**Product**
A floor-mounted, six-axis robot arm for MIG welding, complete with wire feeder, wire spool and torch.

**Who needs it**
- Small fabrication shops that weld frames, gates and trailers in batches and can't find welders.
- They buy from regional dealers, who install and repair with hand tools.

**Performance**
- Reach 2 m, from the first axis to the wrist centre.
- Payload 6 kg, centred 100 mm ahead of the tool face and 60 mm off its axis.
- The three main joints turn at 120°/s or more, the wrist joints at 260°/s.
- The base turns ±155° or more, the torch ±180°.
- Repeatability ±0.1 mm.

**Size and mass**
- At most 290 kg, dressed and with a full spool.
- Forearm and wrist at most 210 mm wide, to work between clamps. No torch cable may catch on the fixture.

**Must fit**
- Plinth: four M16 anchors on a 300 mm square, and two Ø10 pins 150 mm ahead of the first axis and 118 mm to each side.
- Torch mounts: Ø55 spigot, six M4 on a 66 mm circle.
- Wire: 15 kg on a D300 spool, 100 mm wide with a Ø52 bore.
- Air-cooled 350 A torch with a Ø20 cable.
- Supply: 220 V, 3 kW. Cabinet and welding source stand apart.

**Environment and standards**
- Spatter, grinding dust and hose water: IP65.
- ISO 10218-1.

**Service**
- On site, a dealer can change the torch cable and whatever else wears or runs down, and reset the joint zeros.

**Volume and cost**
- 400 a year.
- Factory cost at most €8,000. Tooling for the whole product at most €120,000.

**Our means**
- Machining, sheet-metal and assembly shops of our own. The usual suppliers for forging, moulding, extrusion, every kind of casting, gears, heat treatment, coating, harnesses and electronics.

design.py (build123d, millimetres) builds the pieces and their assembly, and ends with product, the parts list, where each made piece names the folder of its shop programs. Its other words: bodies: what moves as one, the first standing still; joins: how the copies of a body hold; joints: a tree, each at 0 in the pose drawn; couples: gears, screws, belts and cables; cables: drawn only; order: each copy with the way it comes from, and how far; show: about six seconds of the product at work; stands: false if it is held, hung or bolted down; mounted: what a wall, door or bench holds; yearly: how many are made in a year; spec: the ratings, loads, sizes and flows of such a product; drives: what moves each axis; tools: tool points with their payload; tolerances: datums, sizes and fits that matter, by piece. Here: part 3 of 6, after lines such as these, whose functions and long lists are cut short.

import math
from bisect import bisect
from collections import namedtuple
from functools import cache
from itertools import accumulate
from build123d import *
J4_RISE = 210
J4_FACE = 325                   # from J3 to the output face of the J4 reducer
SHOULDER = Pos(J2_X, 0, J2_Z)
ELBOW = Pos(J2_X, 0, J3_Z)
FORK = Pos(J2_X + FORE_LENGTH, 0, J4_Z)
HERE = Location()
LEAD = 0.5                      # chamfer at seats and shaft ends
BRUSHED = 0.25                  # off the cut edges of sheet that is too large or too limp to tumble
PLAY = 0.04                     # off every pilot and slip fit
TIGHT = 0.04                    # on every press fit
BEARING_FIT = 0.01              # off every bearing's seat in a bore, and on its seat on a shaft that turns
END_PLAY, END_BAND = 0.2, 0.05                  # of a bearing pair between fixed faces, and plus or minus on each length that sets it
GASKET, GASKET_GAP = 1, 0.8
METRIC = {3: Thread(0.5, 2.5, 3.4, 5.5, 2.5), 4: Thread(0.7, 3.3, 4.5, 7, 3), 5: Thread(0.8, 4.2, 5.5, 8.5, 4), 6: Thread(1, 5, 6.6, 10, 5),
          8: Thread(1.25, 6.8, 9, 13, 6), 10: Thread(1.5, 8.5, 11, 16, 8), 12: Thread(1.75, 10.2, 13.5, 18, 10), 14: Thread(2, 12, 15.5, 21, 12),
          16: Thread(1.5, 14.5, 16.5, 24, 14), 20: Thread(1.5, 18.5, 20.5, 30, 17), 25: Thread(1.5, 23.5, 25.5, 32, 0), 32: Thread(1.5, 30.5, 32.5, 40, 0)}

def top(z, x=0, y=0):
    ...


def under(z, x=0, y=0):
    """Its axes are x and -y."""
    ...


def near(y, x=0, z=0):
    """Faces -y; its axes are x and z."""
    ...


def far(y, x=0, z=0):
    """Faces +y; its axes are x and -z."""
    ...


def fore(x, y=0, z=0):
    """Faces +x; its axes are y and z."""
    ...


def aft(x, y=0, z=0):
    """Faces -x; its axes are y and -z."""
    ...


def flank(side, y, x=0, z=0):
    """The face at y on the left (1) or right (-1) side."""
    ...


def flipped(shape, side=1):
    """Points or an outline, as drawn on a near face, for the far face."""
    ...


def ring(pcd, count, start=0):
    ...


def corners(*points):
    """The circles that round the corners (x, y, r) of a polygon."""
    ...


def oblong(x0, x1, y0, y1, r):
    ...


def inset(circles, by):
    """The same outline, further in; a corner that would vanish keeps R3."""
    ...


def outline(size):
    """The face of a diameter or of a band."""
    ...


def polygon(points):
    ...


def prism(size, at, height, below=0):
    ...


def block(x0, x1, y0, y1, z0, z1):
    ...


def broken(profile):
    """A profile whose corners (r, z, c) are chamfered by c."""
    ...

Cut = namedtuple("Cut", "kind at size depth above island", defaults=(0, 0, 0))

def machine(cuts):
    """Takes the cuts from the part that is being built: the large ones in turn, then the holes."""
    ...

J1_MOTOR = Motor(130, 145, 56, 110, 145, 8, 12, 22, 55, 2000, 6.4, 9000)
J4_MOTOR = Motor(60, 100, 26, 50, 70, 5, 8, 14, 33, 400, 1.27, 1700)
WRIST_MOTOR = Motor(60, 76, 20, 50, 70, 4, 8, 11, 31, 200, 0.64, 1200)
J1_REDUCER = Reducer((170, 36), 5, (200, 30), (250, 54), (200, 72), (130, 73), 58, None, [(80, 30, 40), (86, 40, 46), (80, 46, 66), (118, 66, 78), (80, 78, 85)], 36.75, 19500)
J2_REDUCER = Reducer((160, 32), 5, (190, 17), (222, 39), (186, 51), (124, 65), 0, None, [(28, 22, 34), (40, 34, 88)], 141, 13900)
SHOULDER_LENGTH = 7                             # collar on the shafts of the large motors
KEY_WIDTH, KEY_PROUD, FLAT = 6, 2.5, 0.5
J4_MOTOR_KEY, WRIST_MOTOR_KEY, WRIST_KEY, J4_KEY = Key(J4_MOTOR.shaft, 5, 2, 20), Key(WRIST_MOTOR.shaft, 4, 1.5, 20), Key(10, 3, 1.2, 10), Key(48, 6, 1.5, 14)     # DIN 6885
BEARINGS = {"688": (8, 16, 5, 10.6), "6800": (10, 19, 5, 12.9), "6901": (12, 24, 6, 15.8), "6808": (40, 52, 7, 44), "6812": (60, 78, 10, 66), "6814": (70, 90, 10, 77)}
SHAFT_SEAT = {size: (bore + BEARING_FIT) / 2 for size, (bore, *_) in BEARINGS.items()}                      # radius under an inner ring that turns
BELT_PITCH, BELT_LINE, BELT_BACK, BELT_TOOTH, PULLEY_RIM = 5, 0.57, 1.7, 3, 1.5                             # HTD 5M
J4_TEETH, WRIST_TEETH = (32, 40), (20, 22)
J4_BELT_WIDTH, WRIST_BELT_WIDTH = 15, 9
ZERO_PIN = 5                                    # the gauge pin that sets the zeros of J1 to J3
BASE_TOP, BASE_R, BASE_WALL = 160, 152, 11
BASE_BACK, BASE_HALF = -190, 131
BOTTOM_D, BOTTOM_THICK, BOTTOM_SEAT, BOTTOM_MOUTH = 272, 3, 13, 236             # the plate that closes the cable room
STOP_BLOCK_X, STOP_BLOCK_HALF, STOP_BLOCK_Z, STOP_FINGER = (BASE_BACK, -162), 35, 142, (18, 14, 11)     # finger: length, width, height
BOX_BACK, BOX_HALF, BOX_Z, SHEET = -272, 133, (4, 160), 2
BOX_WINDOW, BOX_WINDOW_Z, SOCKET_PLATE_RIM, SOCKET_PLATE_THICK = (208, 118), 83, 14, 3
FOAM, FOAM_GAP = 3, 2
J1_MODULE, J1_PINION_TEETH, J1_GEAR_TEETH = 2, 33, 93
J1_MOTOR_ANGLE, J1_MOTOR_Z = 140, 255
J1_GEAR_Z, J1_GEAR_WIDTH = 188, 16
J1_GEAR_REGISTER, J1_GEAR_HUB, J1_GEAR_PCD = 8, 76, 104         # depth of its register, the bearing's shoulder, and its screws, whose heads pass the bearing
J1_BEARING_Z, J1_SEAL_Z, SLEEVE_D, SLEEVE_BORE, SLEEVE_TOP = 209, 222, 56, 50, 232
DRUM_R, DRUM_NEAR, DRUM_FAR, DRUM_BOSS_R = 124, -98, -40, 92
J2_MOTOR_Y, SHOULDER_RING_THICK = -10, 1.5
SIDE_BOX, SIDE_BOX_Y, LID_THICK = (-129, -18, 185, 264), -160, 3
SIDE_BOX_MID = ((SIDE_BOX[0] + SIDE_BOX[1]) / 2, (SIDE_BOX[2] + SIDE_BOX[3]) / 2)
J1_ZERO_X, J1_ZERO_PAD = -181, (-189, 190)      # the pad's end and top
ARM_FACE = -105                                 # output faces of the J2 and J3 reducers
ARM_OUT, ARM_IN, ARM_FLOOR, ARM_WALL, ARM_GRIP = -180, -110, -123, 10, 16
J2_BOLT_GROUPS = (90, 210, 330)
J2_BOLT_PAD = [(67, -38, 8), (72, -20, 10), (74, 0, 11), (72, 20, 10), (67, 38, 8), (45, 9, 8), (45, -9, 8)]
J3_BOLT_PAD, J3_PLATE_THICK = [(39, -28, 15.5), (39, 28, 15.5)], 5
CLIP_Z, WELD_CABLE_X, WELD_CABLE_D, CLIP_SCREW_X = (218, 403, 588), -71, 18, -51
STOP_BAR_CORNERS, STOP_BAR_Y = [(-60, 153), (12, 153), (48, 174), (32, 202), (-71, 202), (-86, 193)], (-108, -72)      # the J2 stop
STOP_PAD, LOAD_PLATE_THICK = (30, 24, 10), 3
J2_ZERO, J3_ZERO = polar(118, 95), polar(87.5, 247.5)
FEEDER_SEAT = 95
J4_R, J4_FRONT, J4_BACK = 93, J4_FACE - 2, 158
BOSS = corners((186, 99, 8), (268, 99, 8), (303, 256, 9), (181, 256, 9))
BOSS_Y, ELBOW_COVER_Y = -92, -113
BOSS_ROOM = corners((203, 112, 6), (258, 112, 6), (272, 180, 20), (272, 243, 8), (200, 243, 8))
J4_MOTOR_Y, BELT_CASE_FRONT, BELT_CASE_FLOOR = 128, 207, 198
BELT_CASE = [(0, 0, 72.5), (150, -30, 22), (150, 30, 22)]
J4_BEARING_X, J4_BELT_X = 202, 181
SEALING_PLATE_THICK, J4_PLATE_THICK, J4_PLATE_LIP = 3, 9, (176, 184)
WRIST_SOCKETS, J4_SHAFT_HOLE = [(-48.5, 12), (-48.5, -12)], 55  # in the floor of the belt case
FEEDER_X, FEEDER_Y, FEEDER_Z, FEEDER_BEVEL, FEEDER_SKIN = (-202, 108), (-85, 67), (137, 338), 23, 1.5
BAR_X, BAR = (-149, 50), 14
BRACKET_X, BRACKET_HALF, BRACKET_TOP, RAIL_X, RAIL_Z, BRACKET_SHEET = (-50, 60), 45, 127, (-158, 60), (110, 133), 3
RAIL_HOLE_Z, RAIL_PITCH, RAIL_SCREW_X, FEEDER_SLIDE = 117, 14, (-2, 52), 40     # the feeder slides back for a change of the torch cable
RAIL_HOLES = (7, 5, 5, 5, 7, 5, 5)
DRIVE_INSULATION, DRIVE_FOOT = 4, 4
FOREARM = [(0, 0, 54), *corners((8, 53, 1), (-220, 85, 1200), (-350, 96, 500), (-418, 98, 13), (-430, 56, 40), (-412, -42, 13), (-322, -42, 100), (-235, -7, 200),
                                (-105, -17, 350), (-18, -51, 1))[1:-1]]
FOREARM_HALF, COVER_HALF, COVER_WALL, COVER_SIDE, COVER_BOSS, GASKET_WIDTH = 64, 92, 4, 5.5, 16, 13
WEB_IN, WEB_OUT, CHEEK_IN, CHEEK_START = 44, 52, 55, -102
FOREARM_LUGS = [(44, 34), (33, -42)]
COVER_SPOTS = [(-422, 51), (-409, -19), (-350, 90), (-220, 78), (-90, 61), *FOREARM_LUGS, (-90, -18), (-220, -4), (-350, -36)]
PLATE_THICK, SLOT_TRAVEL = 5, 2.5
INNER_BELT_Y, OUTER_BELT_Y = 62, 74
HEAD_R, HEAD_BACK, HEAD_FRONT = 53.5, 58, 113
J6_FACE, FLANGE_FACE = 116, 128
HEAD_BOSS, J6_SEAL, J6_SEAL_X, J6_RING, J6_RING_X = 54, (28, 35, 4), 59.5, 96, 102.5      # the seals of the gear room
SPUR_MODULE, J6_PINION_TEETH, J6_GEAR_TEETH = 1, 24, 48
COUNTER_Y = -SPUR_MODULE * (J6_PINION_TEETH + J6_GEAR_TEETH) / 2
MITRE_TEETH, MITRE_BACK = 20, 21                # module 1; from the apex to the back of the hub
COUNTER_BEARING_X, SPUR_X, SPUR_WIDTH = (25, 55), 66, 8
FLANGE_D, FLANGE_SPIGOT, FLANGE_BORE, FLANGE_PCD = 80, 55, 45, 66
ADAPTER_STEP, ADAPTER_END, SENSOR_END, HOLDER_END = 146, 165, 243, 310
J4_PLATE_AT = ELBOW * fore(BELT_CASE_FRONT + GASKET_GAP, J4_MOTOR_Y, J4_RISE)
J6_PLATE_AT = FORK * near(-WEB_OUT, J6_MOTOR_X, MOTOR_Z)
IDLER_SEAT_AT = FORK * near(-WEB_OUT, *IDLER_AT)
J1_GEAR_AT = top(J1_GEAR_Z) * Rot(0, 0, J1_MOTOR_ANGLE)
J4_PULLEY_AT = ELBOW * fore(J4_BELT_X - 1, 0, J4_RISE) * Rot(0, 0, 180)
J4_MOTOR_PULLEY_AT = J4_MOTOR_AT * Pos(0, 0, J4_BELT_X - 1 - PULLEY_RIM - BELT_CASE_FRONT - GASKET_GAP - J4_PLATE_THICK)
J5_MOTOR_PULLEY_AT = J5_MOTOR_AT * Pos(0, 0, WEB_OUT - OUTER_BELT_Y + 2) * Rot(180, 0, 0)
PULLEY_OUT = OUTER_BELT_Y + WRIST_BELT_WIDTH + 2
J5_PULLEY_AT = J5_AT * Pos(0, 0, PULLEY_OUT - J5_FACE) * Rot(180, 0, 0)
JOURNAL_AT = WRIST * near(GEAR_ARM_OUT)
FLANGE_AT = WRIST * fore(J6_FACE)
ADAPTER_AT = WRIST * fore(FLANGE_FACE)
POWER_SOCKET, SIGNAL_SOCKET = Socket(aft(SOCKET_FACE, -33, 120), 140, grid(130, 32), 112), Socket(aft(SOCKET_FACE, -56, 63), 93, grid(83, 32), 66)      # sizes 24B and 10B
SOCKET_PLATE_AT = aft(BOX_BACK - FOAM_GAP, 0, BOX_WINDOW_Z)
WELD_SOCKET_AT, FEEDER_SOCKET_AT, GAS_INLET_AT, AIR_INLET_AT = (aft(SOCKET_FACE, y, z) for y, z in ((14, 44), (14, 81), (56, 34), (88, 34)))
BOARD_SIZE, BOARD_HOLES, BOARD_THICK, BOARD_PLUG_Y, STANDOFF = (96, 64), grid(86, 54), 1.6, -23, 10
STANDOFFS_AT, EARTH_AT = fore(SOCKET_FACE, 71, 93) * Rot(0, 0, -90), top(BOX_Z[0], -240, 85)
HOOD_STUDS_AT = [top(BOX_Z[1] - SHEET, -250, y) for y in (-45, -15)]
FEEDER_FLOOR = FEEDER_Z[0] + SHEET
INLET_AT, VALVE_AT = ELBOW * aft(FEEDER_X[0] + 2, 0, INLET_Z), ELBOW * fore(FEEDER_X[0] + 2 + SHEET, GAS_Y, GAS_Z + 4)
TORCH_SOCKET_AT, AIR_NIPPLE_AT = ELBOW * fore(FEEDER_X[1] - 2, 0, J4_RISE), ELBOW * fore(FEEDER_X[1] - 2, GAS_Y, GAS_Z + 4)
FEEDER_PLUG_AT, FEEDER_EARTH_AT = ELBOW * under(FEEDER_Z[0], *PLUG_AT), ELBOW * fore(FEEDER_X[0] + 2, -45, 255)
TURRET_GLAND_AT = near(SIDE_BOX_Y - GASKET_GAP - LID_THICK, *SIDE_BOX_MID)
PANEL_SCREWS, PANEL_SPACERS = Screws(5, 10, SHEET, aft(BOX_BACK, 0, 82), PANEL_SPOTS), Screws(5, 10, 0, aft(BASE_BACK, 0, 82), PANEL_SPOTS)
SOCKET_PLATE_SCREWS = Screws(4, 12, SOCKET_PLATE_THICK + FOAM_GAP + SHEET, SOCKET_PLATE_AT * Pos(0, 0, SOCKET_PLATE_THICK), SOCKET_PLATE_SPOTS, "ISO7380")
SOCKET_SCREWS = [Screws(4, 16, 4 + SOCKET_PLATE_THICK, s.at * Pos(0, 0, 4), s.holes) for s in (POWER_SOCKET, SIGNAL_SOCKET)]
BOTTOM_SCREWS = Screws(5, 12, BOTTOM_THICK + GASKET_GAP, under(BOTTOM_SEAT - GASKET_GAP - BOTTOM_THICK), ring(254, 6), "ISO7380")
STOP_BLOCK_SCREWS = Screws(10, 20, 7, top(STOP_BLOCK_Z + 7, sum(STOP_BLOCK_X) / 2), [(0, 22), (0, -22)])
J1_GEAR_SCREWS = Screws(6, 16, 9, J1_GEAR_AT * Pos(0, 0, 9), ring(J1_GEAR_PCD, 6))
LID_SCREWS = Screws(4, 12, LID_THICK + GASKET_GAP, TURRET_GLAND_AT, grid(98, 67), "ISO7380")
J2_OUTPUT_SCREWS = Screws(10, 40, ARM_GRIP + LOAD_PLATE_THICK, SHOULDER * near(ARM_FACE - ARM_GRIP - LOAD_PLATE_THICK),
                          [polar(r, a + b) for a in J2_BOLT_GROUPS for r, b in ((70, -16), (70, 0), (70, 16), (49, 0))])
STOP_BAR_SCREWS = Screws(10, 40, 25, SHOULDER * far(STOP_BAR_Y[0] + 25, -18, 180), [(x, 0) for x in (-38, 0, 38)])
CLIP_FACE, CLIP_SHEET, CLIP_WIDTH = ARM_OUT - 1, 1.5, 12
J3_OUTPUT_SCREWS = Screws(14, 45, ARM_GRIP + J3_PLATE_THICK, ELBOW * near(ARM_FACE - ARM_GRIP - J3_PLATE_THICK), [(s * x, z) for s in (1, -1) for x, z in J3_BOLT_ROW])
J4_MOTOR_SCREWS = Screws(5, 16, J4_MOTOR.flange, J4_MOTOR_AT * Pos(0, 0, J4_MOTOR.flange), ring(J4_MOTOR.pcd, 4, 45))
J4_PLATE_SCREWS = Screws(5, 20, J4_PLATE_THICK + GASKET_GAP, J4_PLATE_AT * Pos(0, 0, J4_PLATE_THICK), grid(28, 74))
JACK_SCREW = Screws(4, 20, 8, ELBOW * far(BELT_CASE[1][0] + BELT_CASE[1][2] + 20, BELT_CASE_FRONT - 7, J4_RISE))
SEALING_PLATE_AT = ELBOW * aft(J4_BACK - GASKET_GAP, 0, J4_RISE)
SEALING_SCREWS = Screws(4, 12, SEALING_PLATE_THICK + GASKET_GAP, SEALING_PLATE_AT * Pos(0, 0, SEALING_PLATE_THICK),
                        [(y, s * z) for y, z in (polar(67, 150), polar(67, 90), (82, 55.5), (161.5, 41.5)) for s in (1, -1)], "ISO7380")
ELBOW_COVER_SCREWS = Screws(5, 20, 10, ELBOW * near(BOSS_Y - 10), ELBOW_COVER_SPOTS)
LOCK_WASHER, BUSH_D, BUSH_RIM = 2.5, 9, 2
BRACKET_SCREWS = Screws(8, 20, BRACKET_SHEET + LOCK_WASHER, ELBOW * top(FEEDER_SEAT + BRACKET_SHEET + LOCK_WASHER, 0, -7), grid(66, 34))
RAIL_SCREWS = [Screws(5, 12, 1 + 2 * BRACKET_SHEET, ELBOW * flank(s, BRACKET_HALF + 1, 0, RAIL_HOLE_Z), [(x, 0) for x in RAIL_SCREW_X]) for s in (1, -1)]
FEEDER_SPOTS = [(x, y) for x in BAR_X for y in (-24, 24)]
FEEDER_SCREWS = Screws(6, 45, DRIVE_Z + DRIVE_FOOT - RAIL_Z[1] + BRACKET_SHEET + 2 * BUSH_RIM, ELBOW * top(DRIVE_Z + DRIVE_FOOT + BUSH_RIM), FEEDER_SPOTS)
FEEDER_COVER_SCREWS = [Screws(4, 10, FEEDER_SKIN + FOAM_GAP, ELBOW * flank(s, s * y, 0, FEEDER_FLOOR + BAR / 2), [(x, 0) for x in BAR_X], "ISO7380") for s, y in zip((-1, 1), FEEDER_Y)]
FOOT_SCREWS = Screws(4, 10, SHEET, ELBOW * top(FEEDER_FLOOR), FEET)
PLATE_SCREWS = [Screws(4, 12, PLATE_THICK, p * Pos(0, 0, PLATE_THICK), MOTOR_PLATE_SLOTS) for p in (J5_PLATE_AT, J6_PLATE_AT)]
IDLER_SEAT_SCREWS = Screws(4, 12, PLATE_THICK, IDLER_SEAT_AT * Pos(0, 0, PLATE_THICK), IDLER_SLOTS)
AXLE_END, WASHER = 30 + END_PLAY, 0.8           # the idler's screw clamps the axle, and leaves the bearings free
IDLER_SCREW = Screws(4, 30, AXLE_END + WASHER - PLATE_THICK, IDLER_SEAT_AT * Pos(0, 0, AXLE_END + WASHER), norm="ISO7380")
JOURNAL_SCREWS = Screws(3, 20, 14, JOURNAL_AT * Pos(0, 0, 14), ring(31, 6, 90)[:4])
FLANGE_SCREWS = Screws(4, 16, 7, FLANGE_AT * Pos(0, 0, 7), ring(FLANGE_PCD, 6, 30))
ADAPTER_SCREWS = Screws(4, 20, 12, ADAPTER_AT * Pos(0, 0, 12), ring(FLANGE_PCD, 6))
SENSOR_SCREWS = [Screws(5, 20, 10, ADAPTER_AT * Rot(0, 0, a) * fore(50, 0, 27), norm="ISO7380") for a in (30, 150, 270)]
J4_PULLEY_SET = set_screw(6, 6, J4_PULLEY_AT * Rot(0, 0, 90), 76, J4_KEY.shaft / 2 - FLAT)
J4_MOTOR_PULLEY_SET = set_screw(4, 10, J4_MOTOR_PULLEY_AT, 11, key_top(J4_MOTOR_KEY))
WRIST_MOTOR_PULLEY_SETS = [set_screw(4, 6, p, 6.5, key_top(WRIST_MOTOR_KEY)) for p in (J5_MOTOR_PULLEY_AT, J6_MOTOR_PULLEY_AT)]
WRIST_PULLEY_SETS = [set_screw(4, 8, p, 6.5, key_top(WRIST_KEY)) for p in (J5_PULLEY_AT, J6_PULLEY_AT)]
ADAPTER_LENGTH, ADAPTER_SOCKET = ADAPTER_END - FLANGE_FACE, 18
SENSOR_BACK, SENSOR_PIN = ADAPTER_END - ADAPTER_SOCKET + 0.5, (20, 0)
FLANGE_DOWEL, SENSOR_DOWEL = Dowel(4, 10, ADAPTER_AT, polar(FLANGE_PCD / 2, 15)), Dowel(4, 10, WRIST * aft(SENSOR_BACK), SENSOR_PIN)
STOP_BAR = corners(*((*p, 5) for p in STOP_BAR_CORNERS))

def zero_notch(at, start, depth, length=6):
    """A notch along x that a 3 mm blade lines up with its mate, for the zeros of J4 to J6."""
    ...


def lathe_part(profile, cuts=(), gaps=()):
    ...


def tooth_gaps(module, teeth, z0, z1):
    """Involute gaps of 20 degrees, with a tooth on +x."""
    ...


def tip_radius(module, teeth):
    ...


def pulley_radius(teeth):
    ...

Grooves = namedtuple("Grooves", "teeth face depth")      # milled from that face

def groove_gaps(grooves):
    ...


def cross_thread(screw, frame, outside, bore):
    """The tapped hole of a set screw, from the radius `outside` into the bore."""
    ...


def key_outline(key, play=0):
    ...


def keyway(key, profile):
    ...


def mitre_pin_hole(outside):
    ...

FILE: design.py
CENTRE_GEAR_BORE, CENTRE_GEAR_SEAT = J1_REDUCER.input[-1][0] + PLAY / 2, (J1_BEARING_Z - J1_GEAR_Z, J1_BEARING_Z - J1_GEAR_Z + BEARINGS["6814"][2])

def centre_gear_profile(stock=0):
    """`stock`: left for grinding in the register and on the bearing's seat."""
    tip, register, seat, bore = tip_radius(J1_MODULE, J1_GEAR_TEETH), CENTRE_GEAR_BORE / 2 - stock, SHAFT_SEAT["6814"] + stock, J1_REDUCER.bore / 2
    shoulder, end = CENTRE_GEAR_SEAT
    return broken([(register, 0, LEAD), (tip, 0, LEAD), (tip, J1_GEAR_WIDTH, LEAD), (J1_GEAR_HUB / 2, J1_GEAR_WIDTH), (J1_GEAR_HUB / 2, shoulder), (seat, shoulder), (seat, end, LEAD),
                   (bore, end, LEAD), (bore, J1_GEAR_REGISTER, LEAD), (register, J1_GEAR_REGISTER)])


def centre_gear_cuts():
    return [*J1_GEAR_SCREWS.sunk(J1_GEAR_AT, J1_GEAR_WIDTH - J1_GEAR_SCREWS.grip), *J1_GEAR_SCREWS.clear(J1_GEAR_AT)]


def make_centre_gear():
    """Its hub carries the J1 bearing, which is pressed on before the gear is screwed to the reducer."""
    return lathe_part(centre_gear_profile(), centre_gear_cuts(), tooth_gaps(J1_MODULE, J1_GEAR_TEETH, 0, J1_GEAR_WIDTH))


PINION_WIDTH, PINION_LENGTH, PINION_RECESS = J1_GEAR_WIDTH + 4, J1_MOTOR_Z - SHOULDER_LENGTH - J1_GEAR_Z + 2, 12
PINION = broken([(J1_MOTOR.shaft / 2 + PLAY / 2, PINION_RECESS), (16, PINION_RECESS), (16, 0, LEAD), (tip_radius(J1_MODULE, J1_PINION_TEETH), 0, LEAD),
                 (tip_radius(J1_MODULE, J1_PINION_TEETH), PINION_WIDTH, LEAD), (20, PINION_WIDTH), (20, PINION_LENGTH, LEAD), (J1_MOTOR.shaft / 2 + PLAY / 2, PINION_LENGTH, LEAD)])
KEYWAY_TO = J1_MOTOR.shaft / 2 + KEY_PROUD + 0.3


def make_j1_pinion():
    return lathe_part(PINION, gaps=[*tooth_gaps(J1_MODULE, J1_PINION_TEETH, 0, PINION_WIDTH), block(0, KEYWAY_TO, -KEY_WIDTH / 2, KEY_WIDTH / 2, 0, PINION_LENGTH)])


END_WASHER = broken([(3.3, 0), (15, 0, LEAD), (15, 4, LEAD), (3.3, 4)])


def make_end_washer():
    return lathe_part(END_WASHER)


GUIDE_TUBE_LENGTH = J4_FACE - J4_BELT_X + 5     # it leads the wrist's leads in behind the pulley
GUIDE_TUBE = broken([(17, -2.4, 1), (26 - PLAY / 2, -2.4, LEAD), (26 - PLAY / 2, 2.5, LEAD), (19, 2.5), (19, GUIDE_TUBE_LENGTH, LEAD), (17, GUIDE_TUBE_LENGTH, 1)])


def make_guide_tube():
    return lathe_part(GUIDE_TUBE)


J4_TOOTH = J4_BELT_WIDTH + 2
J4_PULLEY = broken([(21, 0, LEAD), (pulley_radius(J4_TEETH[1]), 0), (pulley_radius(J4_TEETH[1]), J4_TOOTH), (34, J4_TOOTH), (34, J4_TOOTH + PULLEY_RIM), (32.5, J4_TOOTH + PULLEY_RIM),
                    (32.5, 22), (SHAFT_SEAT["6812"], 22), (SHAFT_SEAT["6812"], 33), (29.7, 33.5), (29.7, 85, LEAD), (24 + PLAY / 2, 85, LEAD), (24 + PLAY / 2, 67), (21, 67)])
J4_PULLEY_GROOVES = [Grooves(J4_TEETH[1], under(0), J4_TOOTH)]


def j4_pulley_cuts():
    return [cross_thread(J4_PULLEY_SET, J4_PULLEY_AT, 29.7, J4_KEY.shaft / 2)]


def make_j4_pulley():
    return lathe_part(J4_PULLEY, j4_pulley_cuts(), [*groove_gaps(*J4_PULLEY_GROOVES), keyway(J4_KEY, J4_PULLEY)])


def pulley_profile(teeth, bore, width, boss=0):
    """A rim at z = 0, the teeth, then a boss that bears on an inner ring."""
    r, hole, end = pulley_radius(teeth), bore / 2, PULLEY_RIM + width
    return broken([(hole, 0, 0.3), (r + 2, 0), (r + 2, PULLEY_RIM), (r, PULLEY_RIM), (r, end), *([(6.4, end), (6.4, end + boss)] if boss else []), (hole, end + boss, 0.3)])


WRIST_TOOTH = WRIST_BELT_WIDTH + 1.5
J4_MOTOR_PULLEY = pulley_profile(J4_TEETH[0], J4_MOTOR.shaft, J4_TOOTH)
J4_MOTOR_PULLEY_GROOVES = [Grooves(J4_TEETH[0], top(PULLEY_RIM + J4_TOOTH), J4_TOOTH)]
MOTOR_PULLEY = pulley_profile(WRIST_TEETH[0], WRIST_MOTOR.shaft, WRIST_TOOTH)
MOTOR_PULLEY_GROOVES = [Grooves(WRIST_TEETH[0], top(PULLEY_RIM + WRIST_TOOTH), WRIST_TOOTH)]
WRIST_PULLEY = pulley_profile(WRIST_TEETH[1], WRIST_KEY.shaft, WRIST_TOOTH, 2)
WRIST_PULLEY_GROOVES = [Grooves(WRIST_TEETH[1], top(PULLEY_RIM + WRIST_TOOTH), WRIST_TOOTH)]


def j4_motor_pulley_cuts():
    return [cross_thread(J4_MOTOR_PULLEY_SET, J4_MOTOR_PULLEY_AT, pulley_radius(J4_TEETH[0]), J4_MOTOR.shaft / 2)]


def make_j4_motor_pulley():
    return lathe_part(J4_MOTOR_PULLEY, j4_motor_pulley_cuts(), [*groove_gaps(*J4_MOTOR_PULLEY_GROOVES), keyway(J4_MOTOR_KEY, J4_MOTOR_PULLEY)])


def motor_pulley_cuts():
    return [cross_thread(WRIST_MOTOR_PULLEY_SETS[0], J5_MOTOR_PULLEY_AT, pulley_radius(WRIST_TEETH[0]), WRIST_MOTOR.shaft / 2)]


def make_motor_pulley():
    return lathe_part(MOTOR_PULLEY, motor_pulley_cuts(), [*groove_gaps(*MOTOR_PULLEY_GROOVES), keyway(WRIST_MOTOR_KEY, MOTOR_PULLEY)])


def wrist_pulley_cuts():
    return [cross_thread(WRIST_PULLEY_SETS[0], J5_PULLEY_AT, pulley_radius(WRIST_TEETH[1]), WRIST_KEY.shaft / 2)]


def make_wrist_pulley():
    return lathe_part(WRIST_PULLEY, wrist_pulley_cuts(), [*groove_gaps(*WRIST_PULLEY_GROOVES), keyway(WRIST_KEY, WRIST_PULLEY)])


IDLER_START, IDLER_LENGTH, IDLER_BORE = INNER_BELT_Y - 1 - WEB_OUT, 2 * WRIST_TOOTH + 2, 8 - BEARING_FIT / 2
IDLER = broken([(IDLER_BORE, 0, 0.3), (pulley_radius(WRIST_TEETH[1]), 0), (pulley_radius(WRIST_TEETH[1]), WRIST_TOOTH), (19, WRIST_TOOTH), (19, WRIST_TOOTH + 2), (pulley_radius(WRIST_TEETH[0]), WRIST_TOOTH + 2),
                (pulley_radius(WRIST_TEETH[0]), IDLER_LENGTH), (IDLER_BORE, IDLER_LENGTH, 0.3), (IDLER_BORE, 16), (7, 16), (7, 5), (IDLER_BORE, 5)])
IDLER_GROOVES = [Grooves(WRIST_TEETH[1], under(0), WRIST_TOOTH), Grooves(WRIST_TEETH[0], top(IDLER_LENGTH), WRIST_TOOTH)]


def make_idler_pulley():
    return lathe_part(IDLER, gaps=[gap for grooves in IDLER_GROOVES for gap in groove_gaps(grooves)])


AXLE_R = BEARINGS["688"][0] / 2                 # its inner rings stand still, and need no more than a push fit
AXLE = broken([(METRIC[4].clear / 2, PLATE_THICK), (11, PLATE_THICK, 0.3), (11, IDLER_START - 1, 0.3), (5.2, IDLER_START - 1), (5.2, IDLER_START), (AXLE_R, IDLER_START), (AXLE_R, AXLE_END, 0.3),
               (METRIC[4].clear / 2, AXLE_END)])


def make_idler_axle():
    return lathe_part(AXLE)


JOURNAL_SEAT = 9.5 - BEARING_FIT / 2
JOURNAL = broken([(JOURNAL_SEAT, -3, 0.3), (12 - PLAY / 2, -3, LEAD), (12 - PLAY / 2, 0), (SHAFT_SEAT["6808"], 0, LEAD), (SHAFT_SEAT["6808"], 14, LEAD), (12, 14), (12, 19, 0.3),
                  (JOURNAL_SEAT, 19, 0.3), (JOURNAL_SEAT, 14), (8.5, 14), (8.5, 10), (JOURNAL_SEAT, 10)])


def journal_cuts():
    return JOURNAL_SCREWS.clear(JOURNAL_AT)


def make_wrist_journal():
    return lathe_part(JOURNAL, journal_cuts())


MITRE_SHAFT_END = PULLEY_OUT + COUNTER_Y - 0.5
MITRE_KEY_Z = MITRE_SHAFT_END - 1.5 - WRIST_KEY.length / 2
MITRE_SHAFT = broken([(0, 8), (4 - PLAY / 4, 8, 0.3), (4 - PLAY / 4, MITRE_BACK), (SHAFT_SEAT["6800"], MITRE_BACK, 0.3), (SHAFT_SEAT["6800"], 35),
                      (5 - PLAY / 2, 35.5), (5 - PLAY / 2, MITRE_SHAFT_END, 0.3), (0, MITRE_SHAFT_END)])


def mitre_shaft_cuts():
    return [mitre_pin_hole(8), Cut("bore", fore(WRIST_KEY.shaft / 2, 0, MITRE_KEY_Z), key_outline(WRIST_KEY), WRIST_KEY.width - WRIST_KEY.proud, 0.5)]


def make_mitre_shaft():
    return lathe_part(MITRE_SHAFT, mitre_shaft_cuts())


COUNTER_PINION, COUNTER_STEP = (SPUR_X - 1, SPUR_X + SPUR_WIDTH + 1), COUNTER_BEARING_X[0] + 0.2
COUNTERSHAFT = broken([(0, 8), (4 - PLAY / 4, 8, 0.3), (4 - PLAY / 4, COUNTER_STEP), (SHAFT_SEAT["6901"], COUNTER_STEP, 0.3), (SHAFT_SEAT["6901"], COUNTER_BEARING_X[1] + 6),
                       (7.5, COUNTER_BEARING_X[1] + 6), (7.5, COUNTER_PINION[0]),
                       (tip_radius(SPUR_MODULE, J6_PINION_TEETH), COUNTER_PINION[0], 0.3), (tip_radius(SPUR_MODULE, J6_PINION_TEETH), COUNTER_PINION[1], 0.3), (0, COUNTER_PINION[1])])


def countershaft_cuts():
    return [mitre_pin_hole(8)]


def make_countershaft():
    return lathe_part(COUNTERSHAFT, countershaft_cuts(), tooth_gaps(SPUR_MODULE, J6_PINION_TEETH, *COUNTER_PINION))


THRUST_RING = broken([(4.05, MITRE_BACK), (7.5, MITRE_BACK, 0.3), (7.5, COUNTER_BEARING_X[0], 0.3), (4.05, COUNTER_BEARING_X[0])])


def make_thrust_ring():
    """It leads the thrust of the mitre gear into the inner ring."""
    return lathe_part(THRUST_RING)


SPACER_LENGTH = COUNTER_BEARING_X[1] - COUNTER_BEARING_X[0] - 6 - END_PLAY
SPACER = broken([(10, 0), (12 - PLAY, 0, 0.3), (12 - PLAY, SPACER_LENGTH, 0.3), (10, SPACER_LENGTH)])


def make_bearing_spacer():
    return lathe_part(SPACER)


J6_GEAR = broken([(18 - TIGHT / 2, 0, LEAD), (tip_radius(SPUR_MODULE, J6_GEAR_TEETH), 0, 0.3), (tip_radius(SPUR_MODULE, J6_GEAR_TEETH), SPUR_WIDTH, 0.3), (18 - TIGHT / 2, SPUR_WIDTH, LEAD)])


def make_j6_gear():
    return lathe_part(J6_GEAR, gaps=tooth_gaps(SPUR_MODULE, J6_GEAR_TEETH, 0, SPUR_WIDTH))


FLANGE_THICK, LINER_D = FLANGE_FACE - J6_FACE, 28
TOOL_FLANGE = broken([(LINER_D / 2, -2.5, LEAD), (22.5 - PLAY / 2, -2.5, LEAD), (22.5 - PLAY / 2, 0), (FLANGE_D / 2, 0, LEAD), (FLANGE_D / 2, FLANGE_THICK, LEAD), (FLANGE_SPIGOT / 2 - PLAY / 2, FLANGE_THICK),
                      (FLANGE_SPIGOT / 2 - PLAY / 2, FLANGE_THICK + 4, LEAD), (FLANGE_BORE / 2, FLANGE_THICK + 4, LEAD), (FLANGE_BORE / 2, FLANGE_THICK - 2), (LINER_D / 2, FLANGE_THICK - 2, LEAD)])


def tool_flange_cuts():
    return [*FLANGE_SCREWS.sunk(FLANGE_AT, FLANGE_THICK - FLANGE_SCREWS.grip), *FLANGE_SCREWS.clear(FLANGE_AT), *ADAPTER_SCREWS.tapped(FLANGE_AT, FLANGE_THICK),
            FLANGE_DOWEL.pressed(FLANGE_AT), zero_notch(top(FLANGE_THICK) * Rot(0, 0, 180), FLANGE_D / 2 - 1.5, FLANGE_THICK)]


def make_tool_flange():
    return lathe_part(TOOL_FLANGE, tool_flange_cuts())


LINER_BACK = HEAD_BOSS - J6_FACE
LINER = broken([(12, LINER_BACK, LEAD), (LINER_D / 2 - 0.05, LINER_BACK, 0.8), (LINER_D / 2 - 0.05, -4), (LINER_D / 2 + 0.04, -3), (LINER_D / 2 + 0.04, FLANGE_THICK - 2),
                (17, FLANGE_THICK - 2), (17, FLANGE_THICK + 4, LEAD), (12, FLANGE_THICK + 4, 1)])


def make_wrist_liner():
    return lathe_part(LINER)


ADAPTER = broken([(FLANGE_SPIGOT / 2, 0, LEAD), (HEAD_R, 0, 1), (HEAD_R, ADAPTER_STEP - FLANGE_FACE, 1), (50, ADAPTER_STEP - FLANGE_FACE), (50, ADAPTER_LENGTH, LEAD), (40, ADAPTER_LENGTH, LEAD),
                  (40, ADAPTER_LENGTH - ADAPTER_SOCKET), (13, ADAPTER_LENGTH - ADAPTER_SOCKET, LEAD), (13, 5), (FLANGE_SPIGOT / 2, 5)])


def flutes(at, r, depth):
    return [Cut("bore", at * Rot(0, 0, a), [(r, 0, 3.5), (r + 6, 0, 3.5)], depth, 0.5) for a in range(0, 360, 30) if a % 120 != 30]


def adapter_cross_holes():
    return [cut for screws in SENSOR_SCREWS for cut in screws.clear(ADAPTER_AT)]


def torch_adapter_cuts():
    floor = ADAPTER_LENGTH - ADAPTER_SOCKET
    return [*ADAPTER_SCREWS.sunk(ADAPTER_AT, floor - ADAPTER_SCREWS.grip), *ADAPTER_SCREWS.clear(ADAPTER_AT), *flutes(top(ADAPTER_LENGTH), 50, 8), *adapter_cross_holes(),
            Cut("ream", ADAPTER_AT.inverse() * FLANGE_DOWEL.at * Pos(0, 0, floor), FLANGE_DOWEL.d, floor + 1), SENSOR_DOWEL.slipped(ADAPTER_AT)._replace(at=top(floor, *SENSOR_PIN))]


def make_torch_adapter():
    return lathe_part(ADAPTER, torch_adapter_cuts())


# ================================================================ milled plates and bars
def slots(screws, frame):
    r = METRIC[screws.m].clear / 2
    return [Cut("bore", p, [(-SLOT_TRAVEL, 0, r), (SLOT_TRAVEL, 0, r)], screws.grip + 0.5) for p in screws.seen(frame)]


def plate(size, thick, cuts):
    with BuildPart() as part:
        extrude(outline(size), thick, dir=(0, 0, 1))
        machine(cuts)
    return part.part


MOTOR_PLATE = corners((31, 31, 5), (-31, 31, 5), (-31, -44, 5), (0, -61, 10), (31, -44, 5))
IDLER_SEAT = corners((38, 10, 6), (-35, 22, 6), (-35, -22, 6), (38, -10, 6))


def motor_plate_cuts():
    return [Cut("seat", top(PLATE_THICK), WRIST_MOTOR.pilot, PLATE_THICK + 0.5), *slots(PLATE_SCREWS[1], J6_PLATE_AT),
            *[Cut("thread", top(PLATE_THICK, *p), WRIST_MOTOR.m, PLATE_THICK + 0.5) for p in ring(WRIST_MOTOR.pcd, 4, 45)]]


def make_motor_plate():
    return plate(MOTOR_PLATE, PLATE_THICK, motor_plate_cuts())


def idler_seat_cuts():
    return [*IDLER_SCREW.tapped(IDLER_SEAT_AT, PLATE_THICK), *slots(IDLER_SEAT_SCREWS, IDLER_SEAT_AT)]


def make_idler_seat():
    return plate(IDLER_SEAT, PLATE_THICK, idler_seat_cuts())


J4_PLATE, J4_LIP_HEIGHT = oblong(-32.5, J4_PLATE_LIP[1] - J4_MOTOR_Y, -45, 45, 4), 13


def j4_plate_cuts():
    lip = J4_PLATE_LIP[0] - J4_MOTOR_Y
    return [Cut("bore", under(-J4_LIP_HEIGHT), oblong(-45, lip, -60, 60, 10), J4_LIP_HEIGHT), Cut("seat", top(J4_PLATE_THICK), J4_MOTOR.pilot, J4_PLATE_THICK + 0.5),
            *slots(J4_PLATE_SCREWS, J4_PLATE_AT), *J4_MOTOR_SCREWS.tapped(J4_PLATE_AT, J4_PLATE_THICK), *JACK_SCREW.tapped(J4_PLATE_AT, J4_PLATE_LIP[1] - J4_PLATE_LIP[0])]


def make_j4_motor_plate():
    with BuildPart() as part:
        add(prism(J4_PLATE, HERE, J4_PLATE_THICK, J4_LIP_HEIGHT))
        machine(j4_plate_cuts())
    return part.part


STOP_BLOCK_AT = top(STOP_BLOCK_Z)
STOP_BLOCK_HEIGHT = BASE_TOP - STOP_BLOCK_Z
STOP_BLOCK = corners((BASE_BACK, 0.1 - STOP_BLOCK_HALF, 2), *((STOP_BLOCK_X[1] - 0.2, s * (STOP_BLOCK_HALF - 0.1), 8) for s in (-1, 1)), (BASE_BACK, STOP_BLOCK_HALF - 0.1, 2))


def stop_block_cuts():
    length, width, high = STOP_FINGER
    tip, half = top(STOP_BLOCK_HEIGHT + high), STOP_BLOCK_HALF + 12
    return [*[Cut("bore", tip, oblong(BASE_BACK - 15, STOP_BLOCK_X[1] + 15, *sorted((s * width / 2, s * half)), 10), high) for s in (1, -1)],
            Cut("bore", tip, oblong(BASE_BACK + length, BASE_BACK + length + 26, -25, 25, 10), high), Cut("ream", tip * Pos(J1_ZERO_X, 0), ZERO_PIN, 4),
            *STOP_BLOCK_SCREWS.sunk(STOP_BLOCK_AT, STOP_BLOCK_HEIGHT - STOP_BLOCK_SCREWS.grip), *STOP_BLOCK_SCREWS.clear(STOP_BLOCK_AT)]


def make_stop_block():
    """The turret's pin meets its finger at both ends of J1, and the pocket in the base takes the blow. It is renewed after a crash."""
    return plate(STOP_BLOCK, STOP_BLOCK_HEIGHT + STOP_FINGER[2], stop_block_cuts())


STOP_BAR_AT, STOP_BAR_THICK = SHOULDER * far(STOP_BAR_Y[0]), STOP_BAR_Y[1] - STOP_BAR_Y[0]


def stop_bar_cuts():
    return [*STOP_BAR_SCREWS.sunk(STOP_BAR_AT, STOP_BAR_THICK - STOP_BAR_SCREWS.grip), *STOP_BAR_SCREWS.clear(STOP_BAR_AT)]


def make_stop_bar():
    """It sits in a pocket of the lower arm. Its two pads land flat on the turret's upright and rib, a degree past the ends of J2."""
    return plate(flipped(STOP_BAR), STOP_BAR_THICK, stop_bar_cuts())


def stop_pad_place(corner):
    """The middle of the bar's side that starts at that corner."""
    a, b = (Vector(x, STOP_BAR_Y[1] - STOP_PAD[1] / 2, z) for x, z in (STOP_BAR_CORNERS * 2)[corner:corner + 2])
    return SHOULDER * Location(Plane((a + b) / 2, b - a, Vector(0, 1, 0).cross(b - a)))


BAR_AT = [ELBOW * Pos(x, 0, FEEDER_FLOOR) for x in BAR_X]
BAR_Y = (FEEDER_Y[0] + FEEDER_SKIN + FOAM_GAP, FEEDER_Y[1] - FEEDER_SKIN - FOAM_GAP)


def cover_bar_cuts():
    return [*[Cut("drill", top(BAR, 0, y), METRIC[6].clear, BAR + 0.5) for y in (-24, 24)], *[screws.tapped(BAR_AT[0])[0] for screws in FEEDER_COVER_SCREWS]]


def make_cover_bar():
    with BuildPart() as bar:
        add(block(-BAR / 2, BAR / 2, *BAR_Y, 0, BAR))
        machine(cover_bar_cuts())
    return bar.part


# ================================================================ sheet metal and gaskets
# A folded piece: the corners of its outside in the XY plane of `at`, turning left; it runs along z from `span[0]` to `span[1]`.
Fold = namedtuple("Fold", "at points span thick radius")


def fold_section(fold):
    points = [Vector(*p) for p in fold.points]
    ways = [(b - a).normalized() for a, b in zip(points, points[1:])]
    normals = [Vector(-w.Y, w.X) for w in ways]
    inner = [p + (a + b) * (fold.thick / (1 + a.dot(b))) for p, a, b in zip(points, normals[:1] + normals, normals + normals[-1:])]
    with BuildSketch() as section:
        add(polygon([(p.X, p.Y) for p in points + inner[::-1]]))
        for out, inside, a, b in zip(points[1:], inner[1:], ways, ways[1:]):
            for corner, radius in zip((out, inside) if a.cross(b).Z > 0 else (inside, out), (fold.radius + fold.thick, fold.radius)):
                fillet(section.vertices().sort_by_distance(corner)[0], radius)
    return section.sketch


def folded(fold, cuts=(), trims=()):
    with BuildPart() as part:
        extrude(fold_section(fold).moved(fold.at * Pos(0, 0, fold.span[0])), fold.span[1] - fold.span[0], dir=Plane(fold.at).z_dir)
        if trims:
            add(list(trims), mode=Mode.SUBTRACT)
        machine(cuts)
    return part.part


def brushed(blank, fold):
    """A folded piece with both edges of its outline broken."""
    skin = fold_section(fold).face().outer_wire()
    ends = [e for e in skin.edges() if abs(e.length - fold.thick) < 1e-6]

    def rolled(face):
        x, y, _ = (fold.at.inverse() * Pos(face.position_at(0.5, 0.5))).position
        return skin.distance_to((x, y, 0)) < 0.01 and all(end.distance_to((x, y, 0)) > 0.01 for end in ends)
    with BuildPart() as part:
        add(blank)
        rims = [e for f in faces() if rolled(f) for e in f.outer_wire().edges()]
        chamfer([e for e in rims if rims.count(e) == 1], BRUSHED)
    return part.part


def opening(at, size, thick=SHEET):
    return Cut("bore", at, size, thick + 0.5, 0.5)


def through(screws, frame, skip, thick):
    """Clearance holes in a sheet that lies `skip` under the heads."""
    return [opening(p, METRIC[screws.m].clear, thick) for p in screws.seen(frame, skip)]


def wedge_off(points, at, length):
    return Solid.extrude(polygon(points), (0, 0, length)).moved(at)


HOOD = Fold(fore(0), [(BOX_HALF, BOX_Z[0] + SHEET), (BOX_HALF, BOX_Z[1]), (-BOX_HALF, BOX_Z[1]), (-BOX_HALF, BOX_Z[0] + SHEET)], (BOX_BACK + SHEET, BASE_BACK - 0.5), SHEET, SHEET)
PANEL = Fold(near(0), [(BOX_BACK, BOX_Z[1]), (BOX_BACK, BOX_Z[0]), (BASE_BACK - 0.5, BOX_Z[0])], (-BOX_HALF, BOX_HALF), SHEET, SHEET)


def make_connector_hood():
    x, z = BOX_BACK + SHEET, BOX_Z[0] + SHEET
    return folded(HOOD, [opening(at * Pos(0, 0, SHEET), 3) for at in HOOD_STUDS_AT], [wedge_off([(x, z), (x + 3, z), (x, z + 3)], near(BOX_HALF), 2 * BOX_HALF)])


def box_window(margin=0):
    wide, high = (v / 2 + margin for v in BOX_WINDOW)
    return oblong(-wide, wide, -high, high, 3)


def connector_panel_cuts():
    return [*through(PANEL_SCREWS, HERE, 0, SHEET), opening(aft(BOX_BACK, 0, BOX_WINDOW_Z), box_window()), opening(EARTH_AT * Pos(0, 0, SHEET), 5),
            *[opening(at, 5.4) for at in SOCKET_PLATE_SCREWS.seen(HERE, SOCKET_PLATE_THICK + FOAM_GAP)]]


def make_connector_panel():
    return folded(PANEL, connector_panel_cuts())


def make_socket_plate():
    """With its ten screws out it comes 110 back on the leads' service loops, and lays terminals and cells open."""
    thick, local = SOCKET_PLATE_THICK, SOCKET_PLATE_AT.inverse()
    fittings = ((WELD_SOCKET_AT, 20), (FEEDER_SOCKET_AT, 16), (GAS_INLET_AT, 12), (AIR_INLET_AT, 12))
    return plate(box_window(SOCKET_PLATE_RIM), thick, [
        *SOCKET_PLATE_SCREWS.clear(SOCKET_PLATE_AT), *[opening(local * s.at, oblong(-s.window / 2, s.window / 2, -17.5, 17.5, 2), thick) for s in (POWER_SOCKET, SIGNAL_SOCKET)],
        *[cut for screws in SOCKET_SCREWS for cut in through(screws, SOCKET_PLATE_AT, 4, thick)], *[opening(local * at, m + 0.5, thick) for at, m in fittings],
        *[opening(local * STANDOFFS_AT * Pos(*p, thick), 4.2, thick) for p in BOARD_HOLES]])


LID_SIZE = oblong(*(v - SIDE_BOX_MID[k // 2] for k, v in enumerate(SIDE_BOX)), 3)
LID_AT = TURRET_GLAND_AT * Pos(0, 0, -LID_THICK)


def make_turret_lid():
    return plate(LID_SIZE, LID_THICK, [*LID_SCREWS.clear(LID_AT), opening(top(LID_THICK), METRIC[25].clear, LID_THICK)])


BOTTOM_AT = under(BOTTOM_SEAT - GASKET_GAP)


def make_bottom_plate():
    return plate(BOTTOM_D, BOTTOM_THICK, BOTTOM_SCREWS.clear(BOTTOM_AT))


LOAD_PLATES_AT = [SHOULDER * near(ARM_FACE - ARM_GRIP) * Rot(0, 0, a) for a in J2_BOLT_GROUPS]


def make_load_plate():
    """It spreads the 38 kN of each J2 output screw over the casting."""
    return plate(inset(J2_BOLT_PAD, 1), LOAD_PLATE_THICK, J2_OUTPUT_SCREWS.clear(LOAD_PLATES_AT[0])[:4])


J3_PLATES_AT = [ELBOW * near(ARM_FACE - ARM_GRIP) * Rot(0, 0, a) for a in (0, 180)]


def make_j3_load_plate():
    """It spreads the 75 kN of each J3 output screw, so that the casting bears 150 MPa."""
    return plate(inset(J3_BOLT_PAD, 0.5), J3_PLATE_THICK, J3_OUTPUT_SCREWS.clear(J3_PLATES_AT[0])[:3])


SHOULDER_RING_AT = SHOULDER * near(DRUM_NEAR)


def shoulder_ring_blank():
    thick = SHOULDER_RING_THICK
    return plate(2 * DRUM_R - 2, thick, [opening(top(thick), J2_REDUCER.front[0] + 1, thick), opening(top(thick, *J2_ZERO), ZERO_PIN + 1, thick)])


def make_shoulder_ring():
    """It closes the drum over the J2 reducer's flange, and is stuck on with sealant."""
    with BuildPart() as part:
        add(shoulder_ring_blank())
        chamfer(edges().filter_by(GeomType.CIRCLE), BRUSHED)
    return part.part


def gasket(size, window, screws, frame, thick=GASKET):
    return plate(size, thick, [opening(top(thick), window, thick), *[opening(Pos(p.position.X, p.position.Y, thick), METRIC[screws.m].clear, thick) for p in screws.seen(frame)]])


SQUEEZE = Pos(0, 0, (GASKET_GAP - GASKET) / 2)
LID_GASKET_AT = near(SIDE_BOX_Y, *SIDE_BOX_MID) * SQUEEZE
SEALING_GASKET_AT = ELBOW * aft(J4_BACK, 0, J4_RISE) * SQUEEZE
ELBOW_GASKET_AT = ELBOW * near(BOSS_Y) * SQUEEZE

BOTTOM_GASKET_AT = under(BOTTOM_SEAT) * SQUEEZE
J4_GASKET_AT = J4_PLATE_AT * Pos(0, 0, -GASKET_GAP) * SQUEEZE
COVER_GASKET_AT = [FORK * near(y) * SQUEEZE for y in (FOREARM_HALF + GASKET_GAP, -FOREARM_HALF)]


SOCKET_GASKET_AT = aft(BOX_BACK - (FOAM_GAP - FOAM) / 2, 0, BOX_WINDOW_Z)


def make_socket_gasket():
    """Closed-cell EPDM."""
    return gasket(box_window(SOCKET_PLATE_RIM), box_window(), SOCKET_PLATE_SCREWS, SOCKET_GASKET_AT, FOAM)


def make_lid_gasket():
    return gasket(LID_SIZE, oblong(-43, 43, -30, 32, 8), LID_SCREWS, LID_GASKET_AT)


def make_bottom_gasket():
    return gasket(BOTTOM_D, BOTTOM_MOUTH + 2, BOTTOM_SCREWS, BOTTOM_GASKET_AT)


def make_j4_gasket():
    return gasket(oblong(-33, 36, -45, 45, 4), J4_SHAFT_HOLE, J4_PLATE_SCREWS, J4_GASKET_AT)


def make_sealing_gasket():
    return gasket(BELT_CASE, inset(BELT_CASE, 11), SEALING_SCREWS, SEALING_GASKET_AT)


def make_elbow_gasket():
    return gasket(BOSS, BOSS_ROOM, ELBOW_COVER_SCREWS, ELBOW_GASKET_AT)


def make_cover_gasket():
    with BuildPart() as part:
        add([prism(inset(FOREARM, 1), HERE, GASKET), *[prism(14, Pos(*p), GASKET) for p in FOREARM_LUGS]])
        machine([opening(top(GASKET), inset(FOREARM, GASKET_WIDTH), GASKET), *[opening(top(GASKET, *p), METRIC[4].clear, GASKET) for p in COVER_SPOTS]])
    return part.part


GROMMET_HOLE = 30


def make_sealing_plate():
    return plate(BELT_CASE, SEALING_PLATE_THICK, [*SEALING_SCREWS.clear(SEALING_PLATE_AT), opening(top(SEALING_PLATE_THICK), GROMMET_HOLE, SEALING_PLATE_THICK)])


CLIP_NEAR, CLIP_FAR = (WELD_CABLE_X - CLIP_SCREW_X + s * (WELD_CABLE_D / 2 + CLIP_SHEET) for s in (1, -1))
CLIP_HIGH = WELD_CABLE_D + CLIP_SHEET
CLIP = Fold(HERE, [(7, CLIP_SHEET), (CLIP_NEAR, CLIP_SHEET), (CLIP_NEAR, CLIP_HIGH), (CLIP_FAR, CLIP_HIGH), (CLIP_FAR, 2)], (-CLIP_WIDTH / 2, CLIP_WIDTH / 2), CLIP_SHEET, 3)
CLIP_AT = [SHOULDER * under(z, CLIP_SCREW_X, CLIP_FACE) for z in CLIP_Z]


def make_cable_clip():
    return folded(CLIP, [opening(far(CLIP_SHEET), METRIC[4].clear, CLIP_SHEET)])


BRACKET = Fold(fore(0), [(-BRACKET_HALF, BRACKET_TOP), (-BRACKET_HALF, FEEDER_SEAT), (BRACKET_HALF, FEEDER_SEAT), (BRACKET_HALF, BRACKET_TOP)], BRACKET_X, BRACKET_SHEET, BRACKET_SHEET)
RAIL_HALF = BRACKET_HALF - BRACKET_SHEET
RAIL = Fold(fore(0), [(RAIL_HALF, RAIL_Z[0]), (RAIL_HALF, RAIL_Z[1]), (-RAIL_HALF, RAIL_Z[1]), (-RAIL_HALF, RAIL_Z[0])], RAIL_X, BRACKET_SHEET, BRACKET_SHEET)


def make_feeder_bracket():
    slot = [(-FEEDER_SLIDE, 0, METRIC[5].clear / 2), (0, 0, METRIC[5].clear / 2)]
    return folded(BRACKET, [*through(BRACKET_SCREWS, ELBOW, LOCK_WASHER, BRACKET_SHEET), *[opening(at, slot, BRACKET_SHEET) for screws in RAIL_SCREWS for at in screws.seen(ELBOW, 1)]])


def feeder_rail_cuts():
    return [*[opening(flank(s, RAIL_HALF, k * RAIL_PITCH, RAIL_HOLE_Z), d, BRACKET_SHEET) for s in (1, -1) for k, d in enumerate(RAIL_HOLES, -10)],
            *[opening(top(RAIL_Z[1], at.position.X, at.position.Y), BUSH_D + 0.3, BRACKET_SHEET) for at in FEEDER_SCREWS.seen(ELBOW)],
            *[opening(at, 6.4, BRACKET_SHEET) for screws in RAIL_SCREWS for at in screws.seen(ELBOW, 1 + BRACKET_SHEET)]]


def make_feeder_rail():
    return folded(RAIL, feeder_rail_cuts())


INSULATOR_AT, INSULATOR_THICK = ELBOW * top(RAIL_Z[1]), FEEDER_Z[0] - RAIL_Z[1]


def make_feeder_insulator():
    return plate(oblong(RAIL_X[0] - 4, RAIL_X[1] + 4, -RAIL_HALF, RAIL_HALF, 4), INSULATOR_THICK, FEEDER_SCREWS.clear(INSULATOR_AT))


DRIVE_INSULATOR_AT = ELBOW * top(FEEDER_FLOOR + BAR)


def make_drive_insulator():
    """With the four upper bushes it keeps the welding voltage of wire and drive off the case."""
    return plate(oblong(BAR_X[0] - 15, BAR_X[1] + 15, -39, 39, 4), DRIVE_INSULATION, FEEDER_SCREWS.clear(DRIVE_INSULATOR_AT))


CHASSIS_X, CHASSIS_TOP = (FEEDER_X[0] + 2, FEEDER_X[1] - 2), FEEDER_Z[1] - FEEDER_SKIN - FOAM_GAP
CHASSIS = Fold(near(0), [(CHASSIS_X[0], CHASSIS_TOP), (CHASSIS_X[0], FEEDER_Z[0]), (CHASSIS_X[1], FEEDER_Z[0]), (CHASSIS_X[1], CHASSIS_TOP)], (-BAR_Y[1], -BAR_Y[0]), SHEET, SHEET)
FEEDER_EAVES = FEEDER_Z[1] - FEEDER_BEVEL
FEEDER_COVER = Fold(fore(0), [(FEEDER_Y[1], FEEDER_Z[0]), (FEEDER_Y[1], FEEDER_EAVES), (FEEDER_Y[1] - FEEDER_BEVEL, FEEDER_Z[1]), (FEEDER_Y[0] + FEEDER_BEVEL, FEEDER_Z[1]),
                              (FEEDER_Y[0], FEEDER_EAVES), (FEEDER_Y[0], FEEDER_Z[0])], FEEDER_X, FEEDER_SKIN, FEEDER_SKIN)
PULL_AT, PULL_HOLE = far(FEEDER_Y[1], -14, 167), 16
# The foam that lines the cover: its width at the two ends, and the inside of the cover that it lies on
FOAM_WIDTH, FOAM_BEVEL, FOAM_TOP = 10, FEEDER_BEVEL - (2 - math.sqrt(2)) * FEEDER_SKIN, FEEDER_Z[1] - FEEDER_SKIN
FOAM_Y = (FEEDER_Y[0] + FEEDER_SKIN, FEEDER_Y[1] - FEEDER_SKIN)
FEEDER_GASKET = Fold(fore(0), [(FOAM_Y[1], FEEDER_Z[0]), (FOAM_Y[1], FOAM_TOP - FOAM_BEVEL), (FOAM_Y[1] - FOAM_BEVEL, FOAM_TOP), (FOAM_Y[0] + FOAM_BEVEL, FOAM_TOP),
                               (FOAM_Y[0], FOAM_TOP - FOAM_BEVEL), (FOAM_Y[0], FEEDER_Z[0])], FEEDER_X, FOAM_GAP, 0.5)


def feeder_chassis_blank():
    bevel, local = FEEDER_BEVEL - (2 - math.sqrt(2)) * (FEEDER_SKIN + FOAM_GAP), ELBOW.inverse()
    corners_off = [wedge_off([(y - s, CHASSIS_TOP - bevel - 1), (y - s, CHASSIS_TOP + 1), (y + s * (bevel + 1), CHASSIS_TOP + 1)], fore(FEEDER_X[0]), FEEDER_X[1] - FEEDER_X[0]) for y, s in zip(BAR_Y, (1, -1))]
    fittings = ((INLET_AT, 16), (VALVE_AT, 12), (TORCH_SOCKET_AT, 20), (AIR_NIPPLE_AT, 12), (FEEDER_PLUG_AT, 16))
    return folded(CHASSIS, [*[opening(local * at, m + 0.5) for at, m in fittings], opening(local * FEEDER_EARTH_AT * Pos(0, 0, SHEET), 5),
                            *[opening(top(FEEDER_FLOOR, *p), METRIC[6].clear) for p in FEEDER_SPOTS], *through(FOOT_SCREWS, ELBOW, 0, SHEET)], corners_off)


def make_feeder_chassis():
    return brushed(feeder_chassis_blank(), CHASSIS)


def feeder_cover_blank():
    return folded(FEEDER_COVER, [opening(PULL_AT, PULL_HOLE, FEEDER_SKIN), *[c for screws in FEEDER_COVER_SCREWS for c in through(screws, ELBOW, 0, FEEDER_SKIN)]])


def make_feeder_cover():
    """Its sides are sprung apart a little as it goes on, so that the foam isn't dragged along the chassis."""
    return brushed(feeder_cover_blank(), FEEDER_COVER)
